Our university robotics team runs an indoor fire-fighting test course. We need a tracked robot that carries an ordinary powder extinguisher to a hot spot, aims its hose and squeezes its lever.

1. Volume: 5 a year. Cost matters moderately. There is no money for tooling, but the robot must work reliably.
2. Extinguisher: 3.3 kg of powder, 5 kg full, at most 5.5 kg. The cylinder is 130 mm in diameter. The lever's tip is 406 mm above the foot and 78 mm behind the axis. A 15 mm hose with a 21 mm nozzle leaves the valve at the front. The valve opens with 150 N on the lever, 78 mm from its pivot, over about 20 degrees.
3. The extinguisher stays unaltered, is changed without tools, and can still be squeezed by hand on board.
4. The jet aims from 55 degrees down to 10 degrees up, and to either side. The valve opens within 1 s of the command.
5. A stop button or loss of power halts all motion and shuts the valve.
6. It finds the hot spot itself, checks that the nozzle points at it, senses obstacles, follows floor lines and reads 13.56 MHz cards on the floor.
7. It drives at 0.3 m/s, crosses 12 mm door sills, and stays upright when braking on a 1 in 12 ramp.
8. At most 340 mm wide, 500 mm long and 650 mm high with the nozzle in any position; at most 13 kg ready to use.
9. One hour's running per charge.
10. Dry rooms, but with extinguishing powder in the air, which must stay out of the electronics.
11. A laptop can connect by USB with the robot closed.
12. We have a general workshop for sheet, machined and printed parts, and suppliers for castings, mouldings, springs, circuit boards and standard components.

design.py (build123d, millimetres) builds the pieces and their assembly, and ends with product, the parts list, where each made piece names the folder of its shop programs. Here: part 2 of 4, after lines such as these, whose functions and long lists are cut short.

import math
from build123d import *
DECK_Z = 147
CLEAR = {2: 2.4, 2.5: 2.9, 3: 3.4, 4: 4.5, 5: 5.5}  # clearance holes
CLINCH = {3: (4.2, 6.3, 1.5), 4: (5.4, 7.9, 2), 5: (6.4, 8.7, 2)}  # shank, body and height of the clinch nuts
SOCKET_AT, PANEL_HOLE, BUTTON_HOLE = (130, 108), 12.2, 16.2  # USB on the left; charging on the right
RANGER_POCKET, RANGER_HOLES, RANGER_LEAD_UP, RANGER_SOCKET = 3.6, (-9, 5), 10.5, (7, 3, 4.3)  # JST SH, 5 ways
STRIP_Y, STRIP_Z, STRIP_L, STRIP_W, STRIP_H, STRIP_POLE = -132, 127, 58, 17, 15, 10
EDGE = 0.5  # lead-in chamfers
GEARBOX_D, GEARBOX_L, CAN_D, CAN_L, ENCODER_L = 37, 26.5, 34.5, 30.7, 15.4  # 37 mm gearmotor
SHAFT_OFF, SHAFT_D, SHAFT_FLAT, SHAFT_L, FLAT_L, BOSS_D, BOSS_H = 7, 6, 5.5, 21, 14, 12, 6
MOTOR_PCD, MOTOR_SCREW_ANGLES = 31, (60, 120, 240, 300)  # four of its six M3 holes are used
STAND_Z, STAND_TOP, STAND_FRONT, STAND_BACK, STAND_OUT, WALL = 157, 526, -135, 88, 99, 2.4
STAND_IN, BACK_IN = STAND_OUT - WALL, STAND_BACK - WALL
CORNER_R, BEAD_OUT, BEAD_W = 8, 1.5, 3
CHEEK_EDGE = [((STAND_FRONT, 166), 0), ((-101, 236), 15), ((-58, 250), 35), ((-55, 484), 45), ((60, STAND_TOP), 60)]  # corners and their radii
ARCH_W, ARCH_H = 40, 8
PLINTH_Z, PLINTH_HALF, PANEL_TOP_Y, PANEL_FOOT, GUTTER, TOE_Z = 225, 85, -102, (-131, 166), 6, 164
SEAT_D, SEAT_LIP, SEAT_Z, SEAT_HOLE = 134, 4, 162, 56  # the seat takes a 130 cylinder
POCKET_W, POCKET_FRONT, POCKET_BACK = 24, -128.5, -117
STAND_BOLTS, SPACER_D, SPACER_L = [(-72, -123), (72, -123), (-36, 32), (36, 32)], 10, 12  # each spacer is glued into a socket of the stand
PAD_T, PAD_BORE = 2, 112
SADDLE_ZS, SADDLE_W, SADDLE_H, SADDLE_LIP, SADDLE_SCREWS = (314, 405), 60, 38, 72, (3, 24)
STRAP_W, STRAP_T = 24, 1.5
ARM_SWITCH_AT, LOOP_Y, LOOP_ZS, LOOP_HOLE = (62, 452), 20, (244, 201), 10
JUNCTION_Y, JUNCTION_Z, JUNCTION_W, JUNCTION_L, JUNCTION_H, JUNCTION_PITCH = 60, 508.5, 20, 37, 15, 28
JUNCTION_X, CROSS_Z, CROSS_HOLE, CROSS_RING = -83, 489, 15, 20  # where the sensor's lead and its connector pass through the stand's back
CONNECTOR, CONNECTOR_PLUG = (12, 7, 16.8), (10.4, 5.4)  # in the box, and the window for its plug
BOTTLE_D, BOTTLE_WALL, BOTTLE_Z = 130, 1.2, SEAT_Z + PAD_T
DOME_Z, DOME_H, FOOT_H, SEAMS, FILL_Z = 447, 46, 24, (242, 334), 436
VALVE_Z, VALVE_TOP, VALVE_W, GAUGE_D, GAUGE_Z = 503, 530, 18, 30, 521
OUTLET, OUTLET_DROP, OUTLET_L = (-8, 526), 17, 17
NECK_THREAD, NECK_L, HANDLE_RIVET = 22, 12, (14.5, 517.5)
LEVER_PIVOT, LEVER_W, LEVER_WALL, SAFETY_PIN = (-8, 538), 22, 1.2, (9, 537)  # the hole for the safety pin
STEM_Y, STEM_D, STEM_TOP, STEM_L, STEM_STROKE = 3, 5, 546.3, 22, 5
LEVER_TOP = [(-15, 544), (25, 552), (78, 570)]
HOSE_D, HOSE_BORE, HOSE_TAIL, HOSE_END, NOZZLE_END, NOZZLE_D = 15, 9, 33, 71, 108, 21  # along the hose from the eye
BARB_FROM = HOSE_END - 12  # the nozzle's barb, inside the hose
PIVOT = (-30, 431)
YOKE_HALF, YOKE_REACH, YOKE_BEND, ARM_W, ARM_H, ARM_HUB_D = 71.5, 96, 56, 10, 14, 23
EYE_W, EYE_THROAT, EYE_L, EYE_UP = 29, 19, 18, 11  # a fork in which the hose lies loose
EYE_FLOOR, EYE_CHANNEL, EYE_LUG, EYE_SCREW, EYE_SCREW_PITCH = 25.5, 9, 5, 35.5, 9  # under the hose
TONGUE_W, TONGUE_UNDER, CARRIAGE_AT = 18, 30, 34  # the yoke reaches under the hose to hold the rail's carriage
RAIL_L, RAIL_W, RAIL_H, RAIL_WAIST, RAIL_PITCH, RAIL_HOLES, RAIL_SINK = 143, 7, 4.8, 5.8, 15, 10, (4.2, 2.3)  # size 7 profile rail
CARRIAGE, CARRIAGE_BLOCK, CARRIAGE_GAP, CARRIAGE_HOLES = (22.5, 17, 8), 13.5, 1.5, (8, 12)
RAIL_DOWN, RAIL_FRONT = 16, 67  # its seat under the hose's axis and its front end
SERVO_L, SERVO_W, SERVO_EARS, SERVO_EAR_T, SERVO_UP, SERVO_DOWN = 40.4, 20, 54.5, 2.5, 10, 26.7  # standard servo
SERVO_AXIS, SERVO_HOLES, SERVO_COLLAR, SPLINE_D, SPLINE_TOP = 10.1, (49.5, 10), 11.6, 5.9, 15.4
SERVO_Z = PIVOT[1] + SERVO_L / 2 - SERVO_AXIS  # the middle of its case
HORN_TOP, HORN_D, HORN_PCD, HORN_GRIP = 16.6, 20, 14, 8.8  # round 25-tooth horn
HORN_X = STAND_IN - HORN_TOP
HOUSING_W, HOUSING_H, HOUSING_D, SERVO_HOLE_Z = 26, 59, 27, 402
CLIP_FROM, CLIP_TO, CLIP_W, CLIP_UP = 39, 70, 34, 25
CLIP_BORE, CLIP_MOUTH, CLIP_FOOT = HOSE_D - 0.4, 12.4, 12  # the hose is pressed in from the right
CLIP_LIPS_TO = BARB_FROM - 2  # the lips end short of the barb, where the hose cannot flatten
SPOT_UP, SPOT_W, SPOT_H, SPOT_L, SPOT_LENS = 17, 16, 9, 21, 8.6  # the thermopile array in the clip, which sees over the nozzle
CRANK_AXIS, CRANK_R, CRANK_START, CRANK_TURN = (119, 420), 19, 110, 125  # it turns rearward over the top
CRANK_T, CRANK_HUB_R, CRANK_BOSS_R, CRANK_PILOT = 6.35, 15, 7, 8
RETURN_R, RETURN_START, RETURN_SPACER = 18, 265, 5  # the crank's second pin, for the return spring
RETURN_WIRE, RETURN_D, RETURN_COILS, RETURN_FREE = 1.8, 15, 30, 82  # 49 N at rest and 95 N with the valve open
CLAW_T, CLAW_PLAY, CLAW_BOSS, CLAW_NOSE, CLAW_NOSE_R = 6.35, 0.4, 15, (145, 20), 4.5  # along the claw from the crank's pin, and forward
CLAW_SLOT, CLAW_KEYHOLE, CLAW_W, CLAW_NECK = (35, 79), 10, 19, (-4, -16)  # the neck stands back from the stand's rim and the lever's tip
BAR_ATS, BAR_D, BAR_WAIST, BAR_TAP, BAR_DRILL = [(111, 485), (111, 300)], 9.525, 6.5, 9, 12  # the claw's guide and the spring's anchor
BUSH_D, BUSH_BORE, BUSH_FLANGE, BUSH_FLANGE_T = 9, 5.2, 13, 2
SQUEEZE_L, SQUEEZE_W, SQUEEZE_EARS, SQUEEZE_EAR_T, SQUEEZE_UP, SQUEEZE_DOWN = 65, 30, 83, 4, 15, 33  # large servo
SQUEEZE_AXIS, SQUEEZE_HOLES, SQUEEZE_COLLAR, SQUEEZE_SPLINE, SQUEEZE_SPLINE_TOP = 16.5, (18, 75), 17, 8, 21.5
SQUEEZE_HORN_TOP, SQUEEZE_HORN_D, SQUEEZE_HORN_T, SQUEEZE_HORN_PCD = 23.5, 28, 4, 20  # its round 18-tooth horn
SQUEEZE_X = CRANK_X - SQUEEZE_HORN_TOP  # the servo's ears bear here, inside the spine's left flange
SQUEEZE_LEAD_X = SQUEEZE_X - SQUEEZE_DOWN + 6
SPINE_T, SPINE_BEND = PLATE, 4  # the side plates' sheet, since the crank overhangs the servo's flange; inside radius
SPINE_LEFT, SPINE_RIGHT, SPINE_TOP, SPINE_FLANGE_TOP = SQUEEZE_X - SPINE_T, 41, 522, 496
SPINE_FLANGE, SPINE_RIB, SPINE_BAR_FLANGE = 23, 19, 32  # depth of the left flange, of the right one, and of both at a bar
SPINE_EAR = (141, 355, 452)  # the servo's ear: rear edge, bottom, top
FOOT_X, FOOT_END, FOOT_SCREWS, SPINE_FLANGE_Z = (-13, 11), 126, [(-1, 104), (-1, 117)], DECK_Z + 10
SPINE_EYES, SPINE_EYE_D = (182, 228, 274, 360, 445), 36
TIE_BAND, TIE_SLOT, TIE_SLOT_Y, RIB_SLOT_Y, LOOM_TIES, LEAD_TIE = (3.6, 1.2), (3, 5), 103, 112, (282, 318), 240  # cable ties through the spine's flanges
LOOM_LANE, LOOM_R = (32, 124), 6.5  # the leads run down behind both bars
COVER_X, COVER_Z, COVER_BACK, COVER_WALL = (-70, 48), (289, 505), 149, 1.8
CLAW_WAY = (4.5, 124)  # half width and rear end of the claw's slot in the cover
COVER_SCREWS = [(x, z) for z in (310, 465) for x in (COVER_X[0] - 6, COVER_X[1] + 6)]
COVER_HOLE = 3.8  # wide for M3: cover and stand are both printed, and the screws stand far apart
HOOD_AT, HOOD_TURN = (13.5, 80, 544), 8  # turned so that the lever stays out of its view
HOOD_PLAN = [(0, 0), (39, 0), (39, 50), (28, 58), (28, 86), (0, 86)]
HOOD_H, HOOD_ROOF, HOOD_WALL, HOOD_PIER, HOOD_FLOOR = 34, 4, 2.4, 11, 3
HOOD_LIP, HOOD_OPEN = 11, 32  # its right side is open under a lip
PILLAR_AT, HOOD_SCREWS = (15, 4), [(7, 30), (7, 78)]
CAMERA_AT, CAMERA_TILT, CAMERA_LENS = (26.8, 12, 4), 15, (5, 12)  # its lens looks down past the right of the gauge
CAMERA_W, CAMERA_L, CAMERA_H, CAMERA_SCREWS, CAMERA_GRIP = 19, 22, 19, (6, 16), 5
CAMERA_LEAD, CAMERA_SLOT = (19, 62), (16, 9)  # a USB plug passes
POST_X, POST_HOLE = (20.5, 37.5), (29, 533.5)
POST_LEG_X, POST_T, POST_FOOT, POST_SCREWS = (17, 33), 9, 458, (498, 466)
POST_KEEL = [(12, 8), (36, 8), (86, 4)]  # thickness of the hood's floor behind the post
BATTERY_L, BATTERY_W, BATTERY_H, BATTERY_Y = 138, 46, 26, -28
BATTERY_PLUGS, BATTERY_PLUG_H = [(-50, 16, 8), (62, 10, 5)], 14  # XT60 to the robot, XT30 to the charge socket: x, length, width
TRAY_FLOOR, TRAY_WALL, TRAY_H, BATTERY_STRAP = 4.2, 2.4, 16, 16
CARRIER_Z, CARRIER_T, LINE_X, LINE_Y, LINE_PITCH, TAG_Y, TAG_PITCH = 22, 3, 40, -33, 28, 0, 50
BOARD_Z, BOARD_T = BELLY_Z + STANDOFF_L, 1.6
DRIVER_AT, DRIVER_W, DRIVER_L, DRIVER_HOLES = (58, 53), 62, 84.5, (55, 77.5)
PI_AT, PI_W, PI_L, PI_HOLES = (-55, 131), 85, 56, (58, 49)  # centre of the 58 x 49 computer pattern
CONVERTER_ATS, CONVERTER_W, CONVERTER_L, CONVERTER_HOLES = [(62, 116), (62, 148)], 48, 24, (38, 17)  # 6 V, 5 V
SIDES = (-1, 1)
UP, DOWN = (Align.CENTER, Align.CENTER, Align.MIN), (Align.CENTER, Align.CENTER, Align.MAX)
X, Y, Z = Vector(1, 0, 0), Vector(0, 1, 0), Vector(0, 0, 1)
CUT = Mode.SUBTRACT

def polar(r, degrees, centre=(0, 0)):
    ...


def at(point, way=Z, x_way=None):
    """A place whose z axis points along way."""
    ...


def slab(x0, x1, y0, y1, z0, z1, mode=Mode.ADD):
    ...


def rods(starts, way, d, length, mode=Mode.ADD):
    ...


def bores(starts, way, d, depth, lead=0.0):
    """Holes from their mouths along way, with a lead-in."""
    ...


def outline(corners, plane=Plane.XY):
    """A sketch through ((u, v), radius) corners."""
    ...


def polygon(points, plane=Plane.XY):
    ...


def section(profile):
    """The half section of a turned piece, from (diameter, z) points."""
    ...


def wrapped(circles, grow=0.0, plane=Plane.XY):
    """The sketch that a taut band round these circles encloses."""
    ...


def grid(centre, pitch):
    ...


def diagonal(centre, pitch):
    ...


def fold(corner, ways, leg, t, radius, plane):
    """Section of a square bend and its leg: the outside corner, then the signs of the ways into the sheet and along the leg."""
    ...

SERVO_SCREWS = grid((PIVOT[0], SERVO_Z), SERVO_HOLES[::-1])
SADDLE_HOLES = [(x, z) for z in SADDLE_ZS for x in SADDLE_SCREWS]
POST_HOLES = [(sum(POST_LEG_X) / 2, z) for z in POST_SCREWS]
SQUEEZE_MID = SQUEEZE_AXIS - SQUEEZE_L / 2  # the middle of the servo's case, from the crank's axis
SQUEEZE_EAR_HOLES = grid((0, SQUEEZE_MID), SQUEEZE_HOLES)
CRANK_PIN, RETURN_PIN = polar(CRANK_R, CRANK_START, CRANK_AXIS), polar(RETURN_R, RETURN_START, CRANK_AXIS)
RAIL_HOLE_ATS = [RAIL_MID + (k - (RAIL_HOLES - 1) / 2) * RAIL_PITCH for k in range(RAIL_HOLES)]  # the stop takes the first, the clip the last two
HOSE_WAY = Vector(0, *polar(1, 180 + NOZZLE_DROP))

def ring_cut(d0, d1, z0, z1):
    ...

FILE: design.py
# ================================================================ stand
def make_stand():
    """Back, cheeks and plinth in one piece."""
    foot_y, foot_z = PANEL_FOOT

    def plinth(sunk):
        """The plinth's side view, sunk this far under its top and front panel."""
        slope = math.atan2(PLINTH_Z - foot_z, PANEL_TOP_Y - foot_y)
        front = lambda z: foot_y + (z - foot_z) / math.tan(slope) + sunk / math.sin(slope)
        top = PLINTH_Z - sunk
        return outline([((foot_y + sunk, STAND_Z), 0), ((foot_y + sunk, foot_z - sunk / 4), 0), ((front(top), top), 3), ((BACK_IN, top), 0), ((BACK_IN, STAND_Z), 0)], Plane.YZ)

    def plan(sunk):
        x, y = STAND_OUT - sunk, STAND_BACK - sunk
        return outline([((-x, STAND_FRONT - 1), 0), ((x, STAND_FRONT - 1), 0), ((x, y), CORNER_R - sunk), ((-x, y), CORNER_R - sunk)], Plane.XY.offset(STAND_Z))

    def cheek(x, drop=0):
        edge = [((y + drop, z - drop), r) for (y, z), r in CHEEK_EDGE]
        return outline([((STAND_FRONT + drop, STAND_Z), 0), *edge, ((STAND_BACK, STAND_TOP - drop), 0), ((STAND_BACK, STAND_Z), 0)], Plane.YZ.offset(x))

    with BuildPart() as base:
        extrude(plinth(0), amount=PLINTH_HALF, both=True)
        extrude(plinth(GUTTER), amount=STAND_OUT, both=True)
        slab(-STAND_OUT, STAND_OUT, STAND_FRONT, foot_y + GUTTER + 1, STAND_Z, TOE_Z)
        extrude(plinth(WALL), amount=PLINTH_HALF - WALL, both=True, mode=CUT)
        extrude(plinth(GUTTER + WALL), amount=STAND_OUT, both=True, mode=CUT)
        r, lip = SEAT_D / 2, SEAT_LIP
        revolve(polygon([(0, STAND_Z), (r + WALL, STAND_Z), (r + WALL, PLINTH_Z - 2 * lip), (r + lip + 2, PLINTH_Z - WALL), (0, PLINTH_Z - WALL)], Plane.XZ), Axis.Z)
        revolve(outline([((0, SEAT_Z), 0), ((r, SEAT_Z), 0), ((r, PLINTH_Z), lip), ((r + lip + 1, PLINTH_Z), 0), ((r + lip + 1, PLINTH_Z + 1), 0), ((0, PLINTH_Z + 1), 0)], Plane.XZ), Axis.Z, mode=CUT)
        bores([(0, 0, STAND_Z)], Z, SEAT_HOLE, SEAT_Z - STAND_Z)
        for x, _ in STAND_BOLTS[:2]:  # the two windows in the front panel reach the front bolts
            slab(x - POCKET_W / 2, x + POCKET_W / 2, POCKET_FRONT, POCKET_BACK, SEAT_Z, PLINTH_Z, CUT)
            slab(x - POCKET_W / 2 - WALL, x + POCKET_W / 2 + WALL, foot_y, POCKET_BACK + 2, STAND_Z, SEAT_Z)
        bores([(*p, STAND_Z) for p in STAND_BOLTS], Z, CLEAR[5], SEAT_Z - STAND_Z)
        bores([(*p, STAND_Z) for p in STAND_BOLTS], Z, SPACER_D + 0.3, DECK_Z + SPACER_L - STAND_Z)
        extrude(plan(1), amount=PLINTH_Z - STAND_Z + 1, mode=Mode.INTERSECT)
    with BuildPart() as bead:
        extrude(cheek(STAND_OUT), amount=BEAD_OUT)
        extrude(cheek(STAND_OUT, BEAD_W), amount=BEAD_OUT, mode=CUT)
        slab(0, 2 * STAND_OUT, STAND_BACK - CORNER_R, STAND_BACK, STAND_Z, STAND_TOP, CUT)
    with BuildPart() as stand:
        extrude(plan(0), amount=STAND_TOP - STAND_Z)
        extrude(plan(WALL), amount=STAND_TOP - STAND_Z, mode=CUT)
        extrude(cheek(0), amount=STAND_OUT, both=True, mode=Mode.INTERSECT)
        add([base.part, bead.part, bead.part.mirror(Plane.YZ)])
        with BuildSketch(Plane.XZ.offset(-STAND_BACK)):
            with BuildLine():
                Line((-ARCH_W / 2, STAND_TOP), (ARCH_W / 2, STAND_TOP))
                ThreePointArc((ARCH_W / 2, STAND_TOP), (0, STAND_TOP + ARCH_H), (-ARCH_W / 2, STAND_TOP))
            make_face()
        extrude(amount=WALL)
        for s in SIDES:  # standard servo: window with a notch for its lead, ear holes and a slot for its plug
            slab(s * (STAND_IN - 1), s * STAND_OUT, PIVOT[0] - SERVO_W / 2 - 0.3, PIVOT[0] + SERVO_W / 2 + 0.3, SERVO_Z - SERVO_L / 2 - 0.3, SERVO_Z + SERVO_L / 2 + 0.3, CUT)
            slab(s * (STAND_IN - 1), s * STAND_OUT, PIVOT[0] - 2, PIVOT[0] + 2, SERVO_Z - SERVO_L / 2 - 3.5, SERVO_Z, CUT)
            bores([(s * STAND_OUT, *p) for p in SERVO_SCREWS], -s * X, CLEAR[3], WALL)
            slab(s * (STAND_IN - 1), s * STAND_OUT, PIVOT[0] - 5, PIVOT[0] + 5, SERVO_HOLE_Z - 2.5, SERVO_HOLE_Z + 2.5, CUT)
        for places, d in (([ARM_SWITCH_AT], BUTTON_HOLE), ([(LOOP_Y, z) for z in LOOP_ZS], LOOP_HOLE), ([(JUNCTION_Y + s * JUNCTION_PITCH / 2, JUNCTION_Z) for s in SIDES], 3.2)):
            bores([(-STAND_OUT, *p) for p in places], X, d, WALL)
        rods([(x, BACK_IN, z) for x, z in COVER_SCREWS], -Y, 9, 4)
        rods([(JUNCTION_X, BACK_IN + 1, CROSS_Z)], -Y, CROSS_RING, 4)
        for places, d, depth in ((COVER_SCREWS, 4, WALL + 4), (SADDLE_HOLES + POST_HOLES, CLEAR[4], WALL), ([(JUNCTION_X, CROSS_Z)], CROSS_HOLE, WALL + 4)):
            bores([(x, STAND_BACK, z) for x, z in places], -Y, d, depth)
    return stand.part


def make_seat_pad():
    with BuildPart() as pad:
        with BuildSketch():
            Circle(SEAT_D / 2 - 0.5)
            Circle(PAD_BORE / 2, mode=CUT)
        extrude(amount=PAD_T)
    return pad.part


def make_saddle():
    """Backs the cylinder, whose axis is z; the strap runs through its tunnel."""
    with BuildPart() as saddle:
        slab(-SADDLE_W / 2, SADDLE_W / 2, BOTTLE_D / 2 - 3, BACK_IN, -SADDLE_H / 2, SADDLE_H / 2)
        Cylinder(BOTTLE_D / 2 + PAD_T, SADDLE_H, mode=CUT)
        slab(-SADDLE_W, SADDLE_W, SADDLE_LIP, SADDLE_LIP + STRAP_T + 1, -STRAP_W / 2 - 1, STRAP_W / 2 + 1, CUT)
        bores([(x, BACK_IN, 0) for x in SADDLE_SCREWS], -Y, 5, 8, 0.3)
    return saddle.part


def make_servo_housing():
    """A cap over the servo's tail; its rim is z = 0 and y is up. The upper ear screws go into its end wall; it covers the nuts of the lower ones."""
    deep, wide = SERVO_DOWN - WALL + 0.5, SERVO_W / 2 + 0.4
    with BuildPart() as housing:
        Box(HOUSING_W, HOUSING_H, HOUSING_D, align=UP)
        chamfer(housing.edges().filter_by(Axis.Z) + housing.edges().group_by(Axis.Z)[-1], 0.8)
        slab(-wide, wide, 1.4 - HOUSING_H / 2, SERVO_L / 2 + 0.4, 0, deep, CUT)
        slab(-4.5, 4.5, -HOUSING_H, 0, 0, deep, CUT)  # the lead's way out, open to the rim
        bores([(*p, 0) for p in grid((0, 0), SERVO_HOLES[::-1])[1::2]], Z, 4, 8, 0.3)
    return housing.part


def make_junction_box():
    """Covers the nozzle sensor's connector on the left cheek; its rim is z = 0, y is up."""
    with BuildPart() as box:
        Box(JUNCTION_L, JUNCTION_H, JUNCTION_W, align=UP)
        chamfer(box.edges().filter_by(Axis.Z) + box.edges().group_by(Axis.Z)[-1], 0.8)
        Box(CONNECTOR[0] + 0.4, CONNECTOR[1] + 0.4, CONNECTOR[2] + 0.2, align=UP, mode=CUT)
        bores([(s * JUNCTION_PITCH / 2, 0, 0) for s in SIDES], Z, 2.3, 10, 0.4)
        Box(*CONNECTOR_PLUG, JUNCTION_W, align=UP, mode=CUT)
        slab(-2.5, 2.5, -JUNCTION_H, 0, 0, JUNCTION_X + STAND_IN + 2.5, CUT)
    return box.part


def spine_flange(edge):
    """The left flange in the robot's y and z, from this y rearward; it carries the squeeze servo."""
    back, low, high = SPINE_EAR
    slim, deep = STAND_BACK + SPINE_FLANGE, STAND_BACK + SPINE_BAR_FLANGE
    (_, guide), (_, anchor) = BAR_ATS
    with BuildSketch() as flange:
        add(outline([((edge, SPINE_FLANGE_Z), 0), ((slim, SPINE_FLANGE_Z), 3), ((slim, anchor - 40), 10), ((deep, anchor - 10), 10), ((deep, low - 25), 10), ((back, low), 10),
                     ((back, high), 10), ((deep, guide - 10), 10), ((deep, SPINE_FLANGE_TOP), 5), ((edge, SPINE_FLANGE_TOP), 0)]))
        with Locations(CRANK_AXIS):
            with Locations((0, SQUEEZE_MID)):
                Rectangle(SQUEEZE_W + 0.6, SQUEEZE_L + 0.4, mode=CUT)
            with Locations((0, SQUEEZE_AXIS - SQUEEZE_L)):  # for its lead
                Rectangle(7, 8, mode=CUT)
            with Locations(*SQUEEZE_EAR_HOLES):
                Circle(CLINCH[3][0] / 2, mode=CUT)
        with Locations(*BAR_ATS):
            Circle(CLEAR[4] / 2, mode=CUT)
        with Locations((TIE_SLOT_Y, LEAD_TIE)):
            Rectangle(*TIE_SLOT, mode=CUT)
    return flange.sketch


def spine_rib(edge):
    """The right flange likewise; it is cut back where a driver reaches the crank's screws."""
    slim, deep = STAND_BACK + SPINE_RIB, STAND_BACK + SPINE_BAR_FLANGE
    (_, guide), (_, anchor) = BAR_ATS
    with BuildSketch() as rib:
        add(outline([((edge, SPINE_FLANGE_Z), 0), ((slim, SPINE_FLANGE_Z), 3), ((slim, anchor - 45), 10), ((deep, anchor - 26), 5), ((deep, anchor + 26), 5),
                     ((slim, anchor + 45), 10), ((slim, guide - 30), 10), ((deep, guide - 10), 10), ((deep, SPINE_FLANGE_TOP), 5), ((edge, SPINE_FLANGE_TOP), 0)]))
        with Locations(*BAR_ATS):
            Circle(CLEAR[4] / 2, mode=CUT)
        with Locations(*[(RIB_SLOT_Y, z) for z in LOOM_TIES]):
            Rectangle(*TIE_SLOT, mode=CUT)
    return rib.sketch


SPINE_WEB = SQUEEZE_X + SPINE_BEND, SPINE_RIGHT - SPINE_T - SPINE_BEND
SPINE_FOOT_Z = DECK_Z + SPINE_T + SPINE_BEND


def spine_web():
    """The spine's web in the robot's x and z."""
    left, right = SPINE_WEB
    with BuildSketch() as web:
        add(outline([((left, SPINE_FOOT_Z), 0), ((right, SPINE_FOOT_Z), 0), ((right, SPINE_TOP), 4), ((left, SPINE_TOP), 4)]))
        with Locations(*SADDLE_HOLES, *POST_HOLES):
            Circle(CLEAR[4] / 2, mode=CUT)
        with Locations(*[((left + right) / 2, z) for z in SPINE_EYES]):
            Circle(SPINE_EYE_D / 2, mode=CUT)
    return web.sketch


def make_spine():
    """A channel up the stand's back, with a foot on the deck and the squeeze unit between its flanges."""
    reach = SPINE_T + SPINE_BEND
    with BuildPart() as spine:
        extrude(Plane.XZ.offset(-STAND_BACK) * spine_web(), amount=SPINE_T, dir=Y)
        bottom = Plane.XY.offset(SPINE_FLANGE_Z)
        for x, way, flange in ((SPINE_LEFT, 1, spine_flange), (SPINE_RIGHT, -1, spine_rib)):
            extrude(fold((x, STAND_BACK), (way, 1), reach + 1, SPINE_T, SPINE_BEND, bottom), amount=SPINE_FLANGE_TOP - SPINE_FLANGE_Z, dir=Z)
            extrude(Plane.YZ.offset(x) * flange(STAND_BACK + reach + 1), amount=SPINE_T, dir=way * X)
        extrude(fold((DECK_Z, STAND_BACK), (1, 1), FOOT_END - STAND_BACK, SPINE_T, SPINE_BEND, Plane((FOOT_X[0], 0, 0), Z, -X)), amount=FOOT_X[1] - FOOT_X[0], dir=X)
        bores([(*p, DECK_Z) for p in FOOT_SCREWS], Z, CLEAR[4], SPINE_T)
    return spine.part


# ================================================================ nozzle pitch
CARRIAGE_DOWN = RAIL_DOWN + CARRIAGE[2]
CARRIAGE_SCREWS = [(x, -TONGUE_UNDER, s) for s, x in grid((CARRIAGE_AT, 0), CARRIAGE_HOLES)]


def make_right_arm():
    """Half of the yoke, from the servo's horn to the middle of the eye and of the tongue under the hose; the pitch axis is x."""
    eye = at((0, -YOKE_REACH, 0), HOSE_WAY, X)
    inner, outer, throat, channel, half = YOKE_HALF - ARM_W / 2, EYE_W / 2, EYE_THROAT / 2, EYE_CHANNEL / 2, EYE_L / 2
    tip, keel = CARRIAGE_AT + CARRIAGE_BLOCK / 2 + 2, EYE_SCREW + EYE_LUG
    with BuildPart() as jaw:  # z along the hose
        extrude(outline([((0, -keel), 0), ((EYE_LUG, -keel), 0), ((EYE_LUG, -TONGUE_UNDER), 0), ((TONGUE_W / 2, -TONGUE_UNDER), 2), ((outer, -RAIL_DOWN), 10),
                         ((outer, EYE_UP), 1.5), ((throat - 1, EYE_UP), 1), ((throat, EYE_UP - 5), 5), ((throat, 5 - RAIL_DOWN), 5), ((channel, -RAIL_DOWN - 1), 2),
                         ((channel, -EYE_FLOOR), 1), ((0, -EYE_FLOOR), 0)]), amount=half, both=True)
        extrude(polygon([(outer, -half), (outer + 14, 0), (outer, half)], Plane.XZ), amount=2, both=True)  # gusset
        slab(0, TONGUE_W / 2, -TONGUE_UNDER, -EYE_FLOOR, 0, tip)
        slab(0, TONGUE_W / 2, -EYE_FLOOR, -CARRIAGE_DOWN, CARRIAGE_AT - CARRIAGE_BLOCK / 2, CARRIAGE_AT + CARRIAGE_BLOCK / 2)
        extrude(polygon([(-TONGUE_UNDER, half), (-keel, half), (-TONGUE_UNDER, tip)], Plane.YZ), amount=3, dir=X)
        bores([(0, -EYE_SCREW, s * EYE_SCREW_PITCH / 2) for s in SIDES], X, CLEAR[3], EYE_LUG)
        bores(CARRIAGE_SCREWS, Y, CLEAR[2], TONGUE_UNDER - CARRIAGE_DOWN)
    with BuildPart() as arm:
        with BuildLine() as path:
            FilletPolyline((YOKE_HALF, 0), (YOKE_HALF, -YOKE_REACH), (throat + 1, -YOKE_REACH), radius=YOKE_BEND)
        with BuildSketch(Plane.XZ):
            with Locations((YOKE_HALF, 0)):
                RectangleRounded(ARM_W, ARM_H, 2.5)
        sweep(path=path.line)
        rods([(inner, 0, 0)], X, ARM_HUB_D, ARM_W)
        rods([(inner, 0, 0)], X, HORN_D, HORN_X - inner)
        add(eye * jaw.part)
        holes = [(inner, 0, s * HORN_PCD / 2) for s in SIDES]
        bores(holes, X, CLEAR[3], HORN_X - inner)
        bores(holes, X, 6, HORN_X - inner - HORN_GRIP)
        bores([(HORN_X, 0, 0)], -X, 6.2, 2.5)  # slides over the head of the horn's screw and centres on it
        extrude(polygon([(0, -3.1), (ARM_HUB_D, -4), (ARM_HUB_D, 4), (0, 3.1)], Plane.YZ.offset(HORN_X)), amount=2.5, dir=-X, mode=CUT)
    return arm.part


def make_left_arm():
    return mirror(make_right_arm(), Plane.YZ)


SPOT_SCREW_AT = CLIP_FROM + 10


def make_sensor_clip():
    """Stands on the rail's front end, grips the hose, which runs along z, and holds the thermopile array parallel to the nozzle."""
    half, foot, mouth = CLIP_W / 2, CLIP_FOOT / 2, CLIP_MOUTH / 2
    with BuildPart() as clip:
        extrude(polygon([(-half, CLIP_FROM), (half, CLIP_FROM), (half, CLIP_TO - 9), (half - 6, CLIP_TO), (6 - half, CLIP_TO), (-half, CLIP_TO - 9)],
                        Plane.XZ.offset(-CLIP_UP)), amount=CLIP_UP + RAIL_DOWN, dir=-Y)
        extrude(polygon([(-half, CLIP_UP), (-half, 0), (-foot, -RAIL_DOWN), (foot, -RAIL_DOWN), (foot + 2, -mouth - 2), (foot, -mouth), (0, -mouth), (0, mouth), (foot, mouth),
                         (half, mouth + 3), (half, CLIP_UP)], Plane.XY.offset(CLIP_FROM)), amount=CLIP_TO - CLIP_FROM, dir=Z, mode=Mode.INTERSECT)
        slab(-RAIL_W / 2 - 1, RAIL_W / 2 + 1, -RAIL_DOWN - RAIL_H - 1, -RAIL_DOWN, RAIL_FRONT + 0.2, CLIP_TO)  # the carriage's front stop
        for s in SIDES:
            slab(s * half, s * (half - 3), CLIP_UP - 10, CLIP_UP, CLIP_FROM - 1, CLIP_FROM)
        bores([(0, 0, CLIP_FROM)], Z, CLIP_BORE, CLIP_TO - CLIP_FROM, EDGE)
        slab(0, half, -CLIP_BORE / 2, CLIP_BORE / 2, CLIP_LIPS_TO, CLIP_TO, CUT)
        slab(-SPOT_W / 2 - 0.2, SPOT_W / 2 + 0.2, SPOT_UP - SPOT_H / 2 - 0.2, SPOT_UP + SPOT_H / 2, CLIP_FROM, CLIP_FROM + SPOT_L + 1, CUT)
        bores([(0, SPOT_UP, CLIP_FROM)], Z, SPOT_LENS + 0.6, CLIP_TO - CLIP_FROM)
        rods([(0, SPOT_UP, CLIP_TO + 2)], Y, 17, CLIP_UP, CUT)  # the arch that keeps the lens's view free
        bores([(0, CLIP_UP, SPOT_SCREW_AT)], -Y, CLEAR[2], 5)
        bores([(0, CLIP_UP, SPOT_SCREW_AT)], -Y, 7, 1.7)
        bores([(9.5, CLIP_UP, CLIP_FROM + 20)], -Y, 5, 2)  # finger dimple
        slab(-half, 0, SPOT_UP - 1.3, SPOT_UP + 1.3, CLIP_FROM - 1, CLIP_FROM + 6, CUT)  # grips the 3 mm lead on its way out
        bores([(0, -RAIL_DOWN, s) for s in RAIL_HOLE_ATS[-2:]], Y, 3, 6, 0.3)
    return clip.part


# ================================================================ lever squeeze: x and y of these are the robot's y and z
CRANK_PINS = [polar(CRANK_R, CRANK_START), polar(RETURN_R, RETURN_START)]
CRANK_PLAN = [circle for pin in CRANK_PINS for circle in (((0, 0), CRANK_HUB_R), (pin, CRANK_BOSS_R))]
CRANK_HOLES, CRANK_SINK = [polar(SQUEEZE_HORN_PCD / 2, CRANK_START + 45 + 90 * k) for k in range(4)], 6.9
BUSH_L = CLAW_T + 2 * CLAW_PLAY
CRANK_BUSH = [(BUSH_D - 0.66, 0), (BUSH_D - 0.06, -0.3), (BUSH_D - 0.06, -BUSH_L), (BUSH_FLANGE, -BUSH_L), (BUSH_FLANGE, -BUSH_L - BUSH_FLANGE_T)]
BAR_L = SPINE_RIGHT - SPINE_T - SQUEEZE_X
BAR_GROOVE = -SQUEEZE_X - BUSH_L / 2, -SQUEEZE_X + BUSH_L / 2
RETURN_X = SPINE_RIGHT - SPINE_T + SQUEEZE_X  # the lower bar is turned end for end
RETURN_L = math.dist(RETURN_PIN, BAR_ATS[1]) + BUSH_D / 2 + BAR_WAIST / 2 + 2 * RETURN_WIRE  # over its hooks


def make_crank():
    """Screwed to the servo's horn, and centred by the head of the horn's screw; one pin draws the claw and one takes the return spring."""
    with BuildPart() as crank:
        extrude(wrapped(CRANK_PLAN), amount=CRANK_T)
        bores([(0, 0, 0)], Z, CRANK_PILOT, CRANK_T)
        bores([(*p, 0) for p in CRANK_PINS], Z, 5, CRANK_T)
        bores([(*p, CRANK_T) for p in CRANK_HOLES], -Z, CLEAR[3], CRANK_T, (CRANK_SINK - CLEAR[3]) / 2)
    return crank.part


def claw_plan():
    """From the crank's pin along x: a shank with a keyhole slot for the guide bar, a neck, and a beak that reaches forward, along y, over the lever."""
    (keyhole, end), (front, back), (nose, reach), r, half = CLAW_SLOT, CLAW_NECK, CLAW_NOSE, CLAW_NOSE_R, CLAW_W / 2
    with BuildSketch() as plan:
        add(outline([((0, CLAW_BOSS / 2), 0), ((keyhole - 8, half), 20), ((end, half), 10), ((end + 32, front), 15), ((nose - r, front), 3), ((nose - r, reach), 0),
                     ((nose + r, reach), 0), ((nose + r + 2, back), 12), ((end + 26, back), 20), ((end, -half), 20), ((keyhole - 8, -half), 20), ((0, -CLAW_BOSS / 2), 0)]))
        Circle(CLAW_BOSS / 2)
        with Locations(CLAW_NOSE):
            Circle(r)
        with Locations(((keyhole + end) / 2, 0)):
            SlotCenterToCenter(end - keyhole, BAR_WAIST + CLAW_PLAY, mode=CUT)
        with Locations((keyhole, 0)):
            Circle(CLAW_KEYHOLE / 2, mode=CUT)
    return plan.sketch


def make_claw():
    """At rest it stands behind the lever's tip, so that an unaltered extinguisher lifts straight out or is squeezed by hand.
    The crank rocks it forward over the lever and then draws it down."""
    with BuildPart() as claw:
        extrude(claw_plan(), amount=CLAW_T)
        bores([(0, 0, 0)], Z, BUSH_D, CLAW_T)
        bores([(*CLAW_NOSE, 0)], Z, 4, CLAW_T)
    return claw.part


def make_crank_bush():
    with BuildPart() as bush:
        revolve(section(CRANK_BUSH + [(BUSH_BORE, CRANK_BUSH[-1][1]), (BUSH_BORE, 0)]), Axis.Z)
    return bush.part

def make_guide_bar():
    """Ties the spine's flanges; its waist holds the claw, or the spring's hook."""
    with BuildPart() as bar:
        Cylinder(BAR_D / 2, BAR_L, align=UP)
        chamfer(bar.edges().filter_by(GeomType.CIRCLE), EDGE)
        ring_cut(BAR_WAIST, BAR_D + 1, *BAR_GROOVE)
        for end, way in ((0, Z), (BAR_L, -Z)):
            bores([(0, 0, end)], way, 4, BAR_TAP)
            bores([(0, 0, end)], way, 3.3, BAR_DRILL)
    return bar.part


def make_return_spring():
    """Turns the crank and the servo back when the power goes, so that the valve shuts."""
    return make_ring(RETURN_D - 2 * RETURN_WIRE, RETURN_D, 0, RETURN_L)


def make_squeeze_cover():
    """Keeps fingers and powder from the crank and the spring; its rim is z = 0, x is the robot's -x and y its z."""
    (x0, x1), (z0, z1), deep, t = (-COVER_X[1], -COVER_X[0]), COVER_Z, COVER_BACK - STAND_BACK, COVER_WALL
    with BuildPart() as cover:
        slab(x0, x1, z0, z1, 0, deep)
        fillet(cover.edges().filter_by(Axis.Z), 4)
        chamfer(cover.edges().group_by(Axis.Z)[-1], 1)
        for x, z in COVER_SCREWS:  # ears, each between two gussets
            wall, tip = (x1, -x + 5) if x < 0 else (x0, -x - 5)
            extrude(polygon([(wall, 0), (tip, 0), (tip, 3), (wall, 16)], Plane.XZ.offset(-z)), amount=6.5, both=True)
            slab(wall, tip, z - 4, z + 4, 3, 16, CUT)
        extrude(outline([(p, 4 - t) for p in ((x0 + t, z0 + t), (x1 - t, z0 + t), (x1 - t, z1 - t), (x0 + t, z1 - t))]), amount=deep - t, mode=CUT)
        bores([(-x, z, 0) for x, z in COVER_SCREWS], Z, COVER_HOLE, 4)
        loom = LOOM_LANE[1] + LOOM_R - STAND_BACK
        slab(-SPINE_RIGHT - 1, 1 - SPINE_LEFT, z0, z0 + t, 0, SPINE_T + SPINE_BEND + 1, CUT)  # the spine's web
        for x in (SQUEEZE_X, SPINE_RIGHT):  # its flanges
            slab(-x - 1, SPINE_T + 1 - x, z0, z0 + t, 0, SPINE_BAR_FLANGE + 1, CUT)
        slab(-LOOM_LANE[0] - 5.5, 5 - LOOM_LANE[0], z0, z0 + t, 0, loom, CUT)  # the loom
        slab(-SQUEEZE_LEAD_X - 4, -SQUEEZE_LEAD_X + 4, z0, z0 + t, 0, CRANK_AXIS[0] - STAND_BACK + 4, CUT)  # the servo's lead
        slab(-SPINE_RIGHT + 1, -POST_LEG_X[0] + 1, z1 - t, z1, 0, SPINE_T + POST_T + 1, CUT)  # camera post
        slab(-SPINE_RIGHT + 1, 1 - LOOM_LANE[0], z1 - t, z1, 0, loom, CUT)  # its leads
        slab(-SPINE_RIGHT + 1, -SPINE_LEFT, z1 - t, z1, 0, SPINE_T + 1, CUT)  # the spine's web
        slab(-CLAW_WAY[0], CLAW_WAY[0], z1 - t, z1, 0, CLAW_WAY[1] - STAND_BACK, CUT)
        slab(x1 - t, x1, CROSS_Z - 2, CROSS_Z + 8.5, 0, 19, CUT)  # leads from the left cheek
    return cover.part


# ================================================================ thermal camera
CAMERA_SEAT = Pos(CAMERA_AT) * Rot(CAMERA_TILT, 0, 0)  # in the hood
CAMERA_THREADS = [(0, y) for y in CAMERA_SCREWS]


def make_camera_hood():
    """Its rim is z = 0 and its open front y = 0."""
    (_, _), (wide, _), (_, step), (narrow, slant), (_, long), _ = HOOD_PLAN
    t, roof = HOOD_WALL, HOOD_H - HOOD_ROOF
    with BuildPart() as hood:
        extrude(outline([(p, 1) for p in HOOD_PLAN]), amount=HOOD_H)
        extrude(polygon([(HOOD_PIER, 0), (wide - t, 0), (wide - t, step - 1), (narrow - t, slant - 1), (narrow - t, long - t), (t, long - t), (t, 6), (HOOD_PIER, 6)]),
                amount=roof, mode=CUT)
        extrude(polygon([(0, 0), (HOOD_OPEN, 0), (HOOD_OPEN - 8, HOOD_H - HOOD_LIP), (0, HOOD_H - HOOD_LIP)], Plane.YZ.offset(wide)), amount=t + 0.1, dir=-X, mode=CUT)
        for x, y in HOOD_SCREWS:
            slab(t / 2, x + 4.5, y - 4.5, y + 4.5 + (y > step) * 2, 0, roof)
        bores([(*p, 0) for p in HOOD_SCREWS], Z, 4, 8, 0.3)
        bores([(*PILLAR_AT, roof)], Z, 4.2, 2.4, EDGE)
    return hood.part


def make_camera_post():
    """The hood's floor on a block that sits on the stand's rim, with a leg down the spine; origin under the hood's front left corner."""
    floor, spine = HOOD_AT[2] - HOOD_FLOOR, STAND_BACK + SPINE_T
    deep = max(t for _, t in POST_KEEL)
    side = [(0, 0), (0, -HOOD_FLOOR), (POST_KEEL[0][0], -HOOD_FLOOR), *[(y, -t) for y, t in POST_KEEL], (POST_KEEL[-1][0], 0)]
    with BuildPart() as table:
        extrude(outline([(p, 1) for p in HOOD_PLAN]), amount=deep, dir=-Z)
        extrude(polygon(side, Plane.YZ), amount=HOOD_PLAN[1][0], dir=X, mode=Mode.INTERSECT)
        (x, y, z), (end, rise) = CAMERA_AT, polar(CAMERA_L, CAMERA_TILT, CAMERA_AT[1:])
        extrude(polygon([(y, 0), (end, 0), (end, rise), (y, z)], Plane.YZ.offset(x)), amount=CAMERA_W / 2, both=True)  # the camera's wedge
    with BuildPart() as foot:
        slab(*POST_X, BACK_IN - 2, spine + POST_T, STAND_TOP, floor)
        slab(*POST_LEG_X, spine, spine + POST_T, POST_FOOT, STAND_TOP)
        bores([(POST_HOLE[0], BACK_IN - 2, POST_HOLE[1])], Y, 9, 2 * POST_T, EDGE)  # the right servo's lead passes here
        bores([(x, spine, z) for x, z in POST_HOLES], Y, 5, POST_T, 0.3)
    with BuildPart() as post:
        add([Rot(0, 0, HOOD_TURN) * table.part, Pos(-Vector(HOOD_AT)) * foot.part])
        turn = lambda points, z=0: [(Rot(0, 0, HOOD_TURN) * Pos(*p, z)).position for p in points]
        bores(turn(HOOD_SCREWS), -Z, CLEAR[3], HOOD_FLOOR)
        bores(turn(HOOD_SCREWS, -HOOD_FLOOR), -Z, 6.5, deep - HOOD_FLOOR)
        wedge = Rot(0, 0, HOOD_TURN) * CAMERA_SEAT
        for d, start in ((CLEAR[2], 0), (4.8, CAMERA_GRIP)):
            bores([(wedge * Pos(*p, -start)).position for p in CAMERA_THREADS], -wedge.z_axis.direction, d, 2 * deep)
        with BuildSketch():
            with Locations(Rot(0, 0, HOOD_TURN) * Pos(CAMERA_LEAD)):
                SlotOverall(*CAMERA_SLOT, rotation=90)
        extrude(amount=-deep, mode=CUT)
        bores(turn([PILLAR_AT]), -Z, 4.2, 4, EDGE)
    return post.part


# ================================================================ bought: the extinguisher, with z = 0 on the floor
def bottle_profile(sunk):
    """Half section of the pressure shell, this far under its skin."""
    r, foot = BOTTLE_D / 2 - sunk, BOTTLE_Z + FOOT_H + 10
    with BuildSketch(Plane.XZ) as profile:
        with Locations((0, DOME_Z)):
            Ellipse(r, DOME_H - sunk)
        with Locations((0, foot)):
            Ellipse(r, FOOT_H + 3 - sunk)
            Rectangle(2 * r, DOME_Z - foot, align=(Align.CENTER, Align.MIN))
        Rectangle(2 * r, 2 * STAND_TOP, align=(Align.MIN, Align.MIN), mode=Mode.INTERSECT)
    return profile.sketch


def make_cylinder():
    d, top = BOTTLE_D, BOTTLE_Z + FOOT_H + 10
    with BuildPart() as bottle:
        revolve(bottle_profile(0), Axis.Z)
        revolve(section([(d, BOTTLE_Z), (d, top), (d - 3, top), (d - 3, BOTTLE_Z + 2), (d - 12, BOTTLE_Z + 2), (d - 12, BOTTLE_Z)]), Axis.Z)  # foot ring
        for z in SEAMS:
            revolve(section([(d - 1, z - 2), (d + 1, z - 0.7), (d + 1, z + 0.7), (d - 1, z + 2)]), Axis.Z)  # weld seams
        rods([(0, 0, DOME_Z + DOME_H - 3)], Z, 30, VALVE_Z - DOME_Z - DOME_H + 3)
        revolve(bottle_profile(BOTTLE_WALL), Axis.Z, mode=CUT)
        bores([(0, 0, VALVE_Z)], -Z, NECK_THREAD, 20)
    return bottle.part


def make_powder():
    with BuildPart() as powder:
        revolve(bottle_profile(BOTTLE_WALL), Axis.Z)
        bores([(0, 0, FILL_Z)], Z, BOTTLE_D, STAND_TOP)
        bores([(0, 0, BOTTLE_Z + FOOT_H)], Z, 14, STAND_TOP)
    return powder.part


OUTLET_WAY = Vector(0, *polar(1, 180 + OUTLET_DROP))
OUTLET_END = Vector(0, *OUTLET) + OUTLET_WAY * OUTLET_L


def make_valve():
    """With its dip tube, hose nut, gauge and relief plug."""
    half = VALVE_W / 2
    with BuildPart() as valve:
        revolve(section([(0, VALVE_Z - NECK_L), (NECK_THREAD, VALVE_Z - NECK_L), (NECK_THREAD, VALVE_Z), (37, VALVE_Z), (38, VALVE_Z + 3), (34, VALVE_Z + 6), (0, VALVE_Z + 6)]), Axis.Z)
        rods([(0, 0, BOTTLE_Z + FOOT_H)], Z, 14, VALVE_Z - BOTTLE_Z - FOOT_H)
        bores([(0, 0, BOTTLE_Z + FOOT_H)], Z, 11, VALVE_Z - BOTTLE_Z - FOOT_H)
        slab(-half, half, -12, 10, VALVE_Z + 5, VALVE_TOP)
        slab(-half, half, LEVER_PIVOT[0] - 4, LEVER_PIVOT[0] + 4, VALVE_TOP, LEVER_PIVOT[1])
        rods([(-half, *LEVER_PIVOT)], X, 8.4, VALVE_W)
        rods([(-LEVER_W / 2 - 1, *LEVER_PIVOT)], X, 3.95, LEVER_W + 2)
        for s in SIDES:
            rods([(s * (LEVER_W / 2 + 0.2), *LEVER_PIVOT)], s * X, 6, 1)
        for s in SIDES:  # eyes for the safety pin
            slab(s * 6, s * half, SAFETY_PIN[0] - 2.6, SAFETY_PIN[0] + 1, VALVE_TOP, SAFETY_PIN[1])
            rods([(s * 6, *SAFETY_PIN)], s * X, 5.2, half - 6)
        bores([(-half, *SAFETY_PIN)], X, 3, VALVE_W)
        bores([(0, STEM_Y, STEM_TOP)], -Z, STEM_D + 0.06, STEM_L + STEM_STROKE)
        slab(LEVER_WALL - half, half - LEVER_WALL, 10, 19, 513, 521.5)  # the handle's lug and rivet
        rods([(-half, *HANDLE_RIVET)], X, 3, VALVE_W)
        for s in SIDES:
            rods([(s * half, *HANDLE_RIVET)], s * X, 5, 0.8)
        outlet = Plane((0, *OUTLET), X, OUTLET_WAY)
        rods([outlet.origin], OUTLET_WAY, 12, 8)
        rods([outlet.origin + OUTLET_WAY * 8], OUTLET_WAY, HOSE_D + 1.5, OUTLET_L - 8)
        with BuildSketch(outlet.offset(8)):
            RegularPolygon(10.4, 6)
        extrude(amount=5)
        bores([OUTLET_END], -OUTLET_WAY, HOSE_BORE, OUTLET_L - 4)
        with Locations(at((half, 0, GAUGE_Z), X)):
            Cylinder(6, 20, align=UP)
            with Locations((0, 0, 19)):
                Cone(GAUGE_D / 2 - 4, GAUGE_D / 2, 3, align=UP)
        rods([(half + 22, 0, GAUGE_Z)], X, GAUGE_D, 7)
        bores([(half + 29, 0, GAUGE_Z)], -X, GAUGE_D - 4, 1.5)
        with Locations(at((-half, 0, GAUGE_Z + 3), -X)):
            Cylinder(4.5, 13, align=UP)
            with Locations((0, 0, 13)):
                Cone(4.5, 2, 5, align=UP)
    return valve.part


def make_valve_stem():
    """The lever presses it down to open the valve; the valve's spring and the pressure shut it."""
    with BuildPart() as stem:
        rods([(0, STEM_Y, STEM_TOP - STEM_D / 2)], -Z, STEM_D, STEM_L - STEM_D / 2)
        with Locations((0, STEM_Y, STEM_TOP - STEM_D / 2)):
            Sphere(STEM_D / 2)
    return stem.part


def make_dial():
    with BuildPart() as dial:
        rods([(VALVE_W / 2 + 27.5, 0, GAUGE_Z)], X, GAUGE_D - 4, 1)
    return dial.part


def make_handle():
    half = VALVE_W / 2
    with BuildPart() as handle:
        extrude(outline([((10, 512), 0), ((10, 524), 0), ((34, 523), 20), ((60, 512), 2), ((58, 506), 2), ((32, 514), 20)], Plane.YZ), amount=half, both=True)
        extrude(polygon([(10, 500), (10, 522.6), (33, 521.4), (58, 511), (58, 500)], Plane.YZ), amount=half - LEVER_WALL, both=True, mode=CUT)
        bores([(-half, *HANDLE_RIVET)], X, 3, VALVE_W)
    return handle.part


def make_lever():
    """A pressed channel, as sold. The safety pin is drawn before the robot is armed."""
    (y0, z0), (y1, z1), (y2, z2) = LEVER_TOP
    half, t = LEVER_W / 2, LEVER_WALL
    with BuildPart() as lever:
        extrude(outline([((y0, z0 - 11), 0), ((y0, z0), 2), ((y1, z1), 80), ((y2, z2), 0), ((y2, z2 - 8), 0), ((y2 - 8, z2 - 16), 6), ((y1, z1 - 12), 60), ((4, z0 - 11), 0)],
                        Plane.YZ), amount=half, both=True)
        extrude(outline([((-half, y0), 0), ((half, y0), 0), ((half, y2), 9), ((-half, y2), 9)]), amount=2 * z2, mode=Mode.INTERSECT)
        extrude(outline([((y0 + t, z0 - 20), 0), ((y0 + t, z0 - t + 0.2), 0), ((y1, z1 - t), 80), ((y2, z2 - t), 0), ((y2, z0 - 20), 0)], Plane.YZ), amount=half - t, both=True, mode=CUT)
        bores([(-half, *LEVER_PIVOT)], X, 4.05, LEVER_W)
        bores([(-half, *SAFETY_PIN)], X, 3, LEVER_W)
    return lever.part


def make_hose_end():
    """The part that the clip holds straight."""
    with BuildPart() as hose:
        revolve(section([(HOSE_BORE, HOSE_TAIL), (HOSE_D, HOSE_TAIL), (HOSE_D, HOSE_END), (HOSE_BORE, HOSE_END)]), Axis.Z)
    return hose.part


def make_nozzle():
    with BuildPart() as nozzle:
        revolve(section([(HOSE_BORE - 2, BARB_FROM), (HOSE_BORE, BARB_FROM), (HOSE_BORE, HOSE_END), (17, HOSE_END), (17.5, HOSE_END + 6), (NOZZLE_D, NOZZLE_END - 2),
                         (NOZZLE_D - 2, NOZZLE_END), (NOZZLE_D - 6, NOZZLE_END), (HOSE_BORE - 2, HOSE_END + 6)]), Axis.Z)
    return nozzle.part


def make_strap():
    """Hook and loop, round the cylinder and through the lower saddle."""
    round_it = [((0, 0), BOTTLE_D / 2), *[((s * (SADDLE_W / 2), SADDLE_LIP - 0.01), 0.02) for s in (1, -1)]]
    with BuildPart() as strap:
        with BuildSketch():
            add(wrapped(round_it, STRAP_T))
            with BuildLine():
                CenterArc((0, 0), BOTTLE_D / 2 + 2 * STRAP_T, -32, 50)
                Polyline(polar(BOTTLE_D / 2 + 2 * STRAP_T, 18), (0, 0), polar(BOTTLE_D / 2 + 2 * STRAP_T, -32))
            make_face()  # the overlap
            add(wrapped(round_it), mode=CUT)
        extrude(amount=STRAP_W / 2, both=True)
    return strap.part


def make_saddle_pad():
    with BuildPart() as pad:
        Cylinder(BOTTLE_D / 2 + PAD_T, SADDLE_H - 12)
        Cylinder(BOTTLE_D / 2, SADDLE_H, mode=CUT)
        slab(6 - SADDLE_W / 2, SADDLE_W / 2 - 6, 0, BOTTLE_D, -SADDLE_H, SADDLE_H, Mode.INTERSECT)
    return pad.part


# ================================================================ bought: drives
MOTOR_THREADS = [polar(MOTOR_PCD / 2, a, (SHAFT_OFF, 0)) for a in range(0, 360, 60)]


def make_track_motor():
    """37 mm spur gearmotor with its encoder; its face is z = 0."""
    with BuildPart() as motor:
        rods([(SHAFT_OFF, 0, 0)], -Z, GEARBOX_D, GEARBOX_L)
        rods([(SHAFT_OFF, 0, -GEARBOX_L)], -Z, CAN_D, CAN_L)
        rods([(SHAFT_OFF, 0, -GEARBOX_L - CAN_L)], -Z, CAN_D - 1, ENCODER_L)
        rods([(0, 0, 0)], Z, BOSS_D, BOSS_H)
        bores([(0, 0, BOSS_H)], -Z, SHAFT_D + 0.06, 2 * BOSS_H)
        bores([(*p, 0) for p in MOTOR_THREADS], -Z, 3, 4)
    return motor.part


def flatted_shaft(d, flat, start, end, flat_l):
    with BuildPart() as shaft:
        rods([(0, 0, start)], Z, d, end - start)
        chamfer(shaft.edges().group_by(Axis.Z)[-1], 0.4)
        slab(flat - d / 2, d, -d, d, end - flat_l, end, CUT)
    return shaft.part


def make_track_shaft():
    return flatted_shaft(SHAFT_D, SHAFT_FLAT, 0.1 - BOSS_H, SHAFT_L, FLAT_L)


def make_squeeze_servo():
    """The ears' underside is z = 0 and the output's axis is z; the case hangs toward -y."""
    with BuildPart() as case:
        slab(-SQUEEZE_W / 2, SQUEEZE_W / 2, SQUEEZE_AXIS - SQUEEZE_L, SQUEEZE_AXIS, -SQUEEZE_DOWN, SQUEEZE_UP)
        fillet(case.edges().filter_by(Axis.Z), 1.5)
        with BuildSketch():
            with Locations((0, SQUEEZE_MID)):
                RectangleRounded(SQUEEZE_W, SQUEEZE_EARS, 2)
            with Locations(*SQUEEZE_EAR_HOLES):
                Circle(CLEAR[4] / 2, mode=CUT)
        extrude(amount=SQUEEZE_EAR_T)
        rods([(0, 0, SQUEEZE_UP)], Z, 20, SQUEEZE_COLLAR - SQUEEZE_UP)
        bores([(0, 0, SQUEEZE_COLLAR)], -Z, SQUEEZE_SPLINE + 0.2, 10)
    return case.part


def make_squeeze_output():
    with BuildPart() as output:
        rods([(0, 0, SQUEEZE_COLLAR - 10)], Z, SQUEEZE_SPLINE, SQUEEZE_SPLINE_TOP - SQUEEZE_COLLAR + 10)
        bores([(0, 0, SQUEEZE_SPLINE_TOP)], -Z, 4, 8)
    return output.part


def make_squeeze_horn():
    with BuildPart() as horn:
        rods([(0, 0, SQUEEZE_HORN_TOP)], -Z, SQUEEZE_HORN_D, SQUEEZE_HORN_T)
        rods([(0, 0, SQUEEZE_HORN_TOP)], -Z, 13, SQUEEZE_HORN_TOP - SQUEEZE_COLLAR - 0.5)
        bores([(0, 0, SQUEEZE_SPLINE_TOP)], -Z, SQUEEZE_SPLINE, 5)
        bores([(0, 0, SQUEEZE_HORN_TOP)], -Z, 4.2, 2)
        bores([(*p, SQUEEZE_HORN_TOP) for p in CRANK_HOLES], -Z, 3, SQUEEZE_HORN_T)
    return horn.part


def make_servo():
    """The ears' underside is z = 0 and the output's axis is z; the case reaches toward +x."""
    mid = SERVO_L / 2 - SERVO_AXIS
    with BuildPart() as case:
        slab(-SERVO_AXIS, SERVO_L - SERVO_AXIS, -SERVO_W / 2, SERVO_W / 2, -SERVO_DOWN, SERVO_UP)
        fillet(case.edges().filter_by(Axis.Z), 1)
        with BuildSketch():
            with Locations((mid, 0)):
                RectangleRounded(SERVO_EARS, SERVO_W, 1.6)
                with GridLocations(*SERVO_HOLES, 2, 2):
                    Circle(2.2, mode=CUT)
        extrude(amount=SERVO_EAR_T)
        rods([(0, 0, SERVO_UP)], Z, 13, SERVO_COLLAR - SERVO_UP)
        rods([(8, 0, SERVO_UP)], Z, 10, SERVO_COLLAR - SERVO_UP)
        bores([(0, 0, SERVO_COLLAR)], -Z, SPLINE_D + 0.2, 2)
    return case.part


def make_servo_output():
    with BuildPart() as output:
        rods([(0, 0, SERVO_COLLAR - 2)], Z, SPLINE_D, SPLINE_TOP - SERVO_COLLAR + 2)
        bores([(0, 0, SPLINE_TOP)], -Z, 3, 5.5)
    return output.part


HORN_THREADS = [polar(HORN_PCD / 2, a) for a in range(0, 360, 90)]


def make_horn():
    with BuildPart() as horn:
        rods([(0, 0, HORN_TOP)], -Z, HORN_D, 3)
        rods([(0, 0, HORN_TOP)], -Z, 8.6, HORN_TOP - SERVO_COLLAR - 0.5)
        bores([(0, 0, SPLINE_TOP)], -Z, SPLINE_D, 5)
        bores([(0, 0, HORN_TOP)], -Z, 3.2, 2)
        bores([(*p, HORN_TOP) for p in HORN_THREADS], -Z, 3, 3)
    return horn.part


def rail_section(play):
    w, waist, h = RAIL_W / 2 + play, RAIL_WAIST / 2 + play, RAIL_H
    side = [(w, -play), (w, 0.45 * h), (waist, 0.58 * h), (waist, 0.68 * h), (w, 0.8 * h), (w, h + play)]
    return polygon(side + [(-y, z) for y, z in side[::-1]], Plane.YZ)


def make_rail():
    """Its seat is z = 0 and it runs along x."""
    with BuildPart() as rail:
        extrude(rail_section(0), amount=RAIL_L / 2, both=True)
        with Locations((0, 0, RAIL_H)), GridLocations(RAIL_PITCH, 1, RAIL_HOLES, 1):
            CounterBoreHole(CLEAR[2] / 2, RAIL_SINK[0] / 2, RAIL_SINK[1])
    return rail.part


CARRIAGE_THREADS = grid((0, 0), CARRIAGE_HOLES)


def make_carriage():
    length, width, high = CARRIAGE
    with BuildPart() as carriage:
        slab(-CARRIAGE_BLOCK / 2, CARRIAGE_BLOCK / 2, -width / 2, width / 2, CARRIAGE_GAP, high)
        slab(-length / 2, length / 2, 0.25 - width / 2, width / 2 - 0.25, CARRIAGE_GAP, high - 0.3)  # end caps and wipers
        extrude(rail_section(0.15), amount=length, both=True, mode=CUT)
        bores([(*p, high) for p in CARRIAGE_THREADS], -Z, 2, 2.5)
    return carriage.part


# ================================================================ bought: electrics
def module(width, length, holes, d, parts=(), shift=0.0):
    """A bought circuit board on z = 0 with its main parts as (x, y, width, length, height)."""
    with BuildPart() as board:
        with BuildSketch():
            with Locations((shift, 0)):
                RectangleRounded(width, length, 1.5)
            with Locations(*holes):
                Circle(d / 2, mode=CUT)
        extrude(amount=BOARD_T)
        for x, y, w, l, h in parts:
            slab(x - w / 2, x + w / 2, y - l / 2, y + l / 2, BOARD_T, BOARD_T + h)
    return board.part


def make_computer():
    return module(PI_W, PI_L, grid((0, 0), PI_HOLES), 2.75, [(45.5, 19, 17, 13, 16), (45.5, 1, 17, 13, 16), (43.5, -18, 21, 16, 13.5), (0, 24.5, 51, 5, 8.5),
                                                             (-4, 3, 15, 15, 8), (0, -23.5, 15, 11, 6), (-21, -25.5, 8, 6, 3)], 10)


def make_track_driver():
    return module(DRIVER_W, DRIVER_L, grid((0, 0), DRIVER_HOLES), 3.2, [(0, -36, 42, 9, 13), (0, 37, 13, 6, 8), (-8, -20, 10, 10, 14), (8, -20, 10, 10, 14),
                                                                        *[(x, y, 10, 7, 2.4) for x in (-21, -8, 8, 21) for y in (-3, 9)]])


def make_converter():
    return module(CONVERTER_W, CONVERTER_L, diagonal((0, 0), CONVERTER_HOLES), 3.2, [(4, 3, 13, 13, 8), (-8, 0, 9, 10, 4.5), (-19.5, 4, 8, 10, 10), (19.5, -4, 8, 10, 10)])


def make_line_sensor():
    return module(36, 14, [(s * LINE_PITCH / 2, 0) for s in SIDES], 2.4, [(-4, -1, 10, 6, 5.4), (0, 5, 34, 3, 5.4)])


def make_line_lamp():
    with BuildPart() as lamp:
        rods([(6, -2, BOARD_T)], Z, 3.4, 5)
        fillet(lamp.edges().group_by(Axis.Z)[-1], 1.5)
    return lamp.part


def make_tag_reader():
    return module(60, 40, [(s * TAG_PITCH / 2, 0) for s in SIDES], 2.4, [(0, 8, 6, 6, 1), (-11, 10, 11, 4.5, 3.5)])


def make_ranger():
    wide, high, deep = RANGER_SOCKET
    with BuildPart() as ranger:
        add(module(13, 26, [(0, z) for z in RANGER_HOLES], 2.2, [(0, -2, 4.4, 2.4, 1.2)]))
        slab(-wide / 2, wide / 2, RANGER_LEAD_UP - high / 2, RANGER_LEAD_UP + high / 2, -deep, 0)
    return ranger.part


def make_thermal_camera():
    with BuildPart() as camera:
        slab(-CAMERA_W / 2, CAMERA_W / 2, 0, CAMERA_L, 0, CAMERA_H)
        chamfer(camera.edges().filter_by(Axis.Y), 1)
        rods([(CAMERA_LENS[0], 0, CAMERA_LENS[1])], -Y, 8.5, 5)
        bores([(CAMERA_LENS[0], -5, CAMERA_LENS[1])], Y, 4.5, 1.5, 1.2)
        bores([(*p, 0) for p in CAMERA_THREADS], Z, 2, 4.5)
    return camera.part


def make_spot_sensor():
    with BuildPart() as sensor:
        slab(-SPOT_W / 2, SPOT_W / 2, SPOT_UP - SPOT_H / 2, SPOT_UP + SPOT_H / 2, CLIP_FROM + 1, CLIP_FROM + 1 + SPOT_L)
        rods([(0, SPOT_UP, CLIP_FROM + SPOT_L)], Z, SPOT_LENS, CLIP_TO - CLIP_FROM - SPOT_L)
        bores([(0, SPOT_UP, CLIP_TO)], -Z, 5, 1)
        bores([(0, SPOT_UP + SPOT_H / 2, SPOT_SCREW_AT)], -Y, 2, 5)
    return sensor.part


def make_connector():
    with BuildPart() as connector:
        Box(*CONNECTOR, align=UP)
    return connector.part


def make_battery():
    with BuildPart() as battery:
        Box(BATTERY_L, BATTERY_W, BATTERY_H, align=UP)
        fillet(battery.edges().filter_by(Axis.Z), 3)
        for x, length, width in BATTERY_PLUGS:
            slab(x - length / 2, x + length / 2, -width / 2, width / 2, BATTERY_H, BATTERY_H + BATTERY_PLUG_H)
    return battery.part


def make_battery_strap():
    with BuildPart() as strap:
        with BuildSketch(Plane.YZ):
            with Locations((0, (TRAY_FLOOR + BATTERY_H + 1.8) / 2)):
                RectangleRounded(BATTERY_W + 2 * STRAP_T, TRAY_FLOOR + BATTERY_H - 1.8 + 2 * STRAP_T, STRAP_T)
                Rectangle(BATTERY_W, TRAY_FLOOR + BATTERY_H - 1.8, mode=CUT)
        extrude(amount=BATTERY_STRAP / 2, both=True)
    return strap.part


def make_terminal_strip():
    with BuildPart() as strip:
        Box(STRIP_L, STRIP_W, 8, align=UP)
        with GridLocations(STRIP_POLE, 0, 6, 1):
            Box(7.6, STRIP_W - 2, STRIP_H, align=UP)
        bores([((k - 2.5) * STRIP_POLE, s * 3.8, STRIP_H) for k in range(6) for s in SIDES], -Z, 4.2, 4)
        bores([(s * 2 * STRIP_POLE, 0, 0) for s in SIDES], Z, 3.2, STRIP_H)
        bores([(s * 2 * STRIP_POLE, 0, 6) for s in SIDES], Z, 6, STRIP_H)
    return strip.part


def panel_part(thread, deep, front, socket=None):
    """A switch, socket or holder with a threaded neck; the panel's face is z = 0, front is its profile above."""
    with BuildPart() as part:
        revolve(section([(0, -deep), (thread - 1.5, -deep), (thread - 1.5, -10), (thread, -10), (thread, 0), *front, (0, front[-1][1])]), Axis.Z)
        if socket:
            with BuildSketch(Plane.XY.offset(front[-1][1])):
                SlotOverall(*socket) if socket[0] > socket[1] else Circle(socket[0] / 2)
            extrude(amount=-8, mode=CUT)
    return part.part


STOP_DEEP, ARM_DEEP, FUSE_DEEP, SOCKET_DEEP, MAIN_DEEP = 34, 20, 40, 18, 24
LOOM_DEEP, LOOM_FLANGE, LOOM_NECK, LOOM_PLUG_H = 16, 2, 7, 44


def make_stop_button():
    return panel_part(16, STOP_DEEP, [(20, 0), (20, 4), (18, 5)])


def make_stop_head():
    with BuildPart() as head:
        revolve(outline([((0, 5), 0), ((6.5, 5), 0), ((6.5, 13), 0), ((15, 13), 1.5), ((15, 27), 7), ((0, 27), 0)], Plane.XZ), Axis.Z)
    return head.part


def make_arming_switch():
    return panel_part(16, ARM_DEEP, [(19, 0), (19, 2.5), (15, 3), (15, 6), (13, 7)])


def make_fuse_holder():
    return panel_part(12, FUSE_DEEP, [(15.5, 0), (15.5, 3), (13.5, 3), (13.5, 11), (12, 12)])


def make_usb_socket():
    return panel_part(12, SOCKET_DEEP, [(15, 0), (15, 1.5), (14, 2)], (8.8, 3.2))


def make_charge_socket():
    return panel_part(12, SOCKET_DEEP, [(13.8, 0), (13.8, 1.5), (12.8, 2)], (6.3, 6.3))
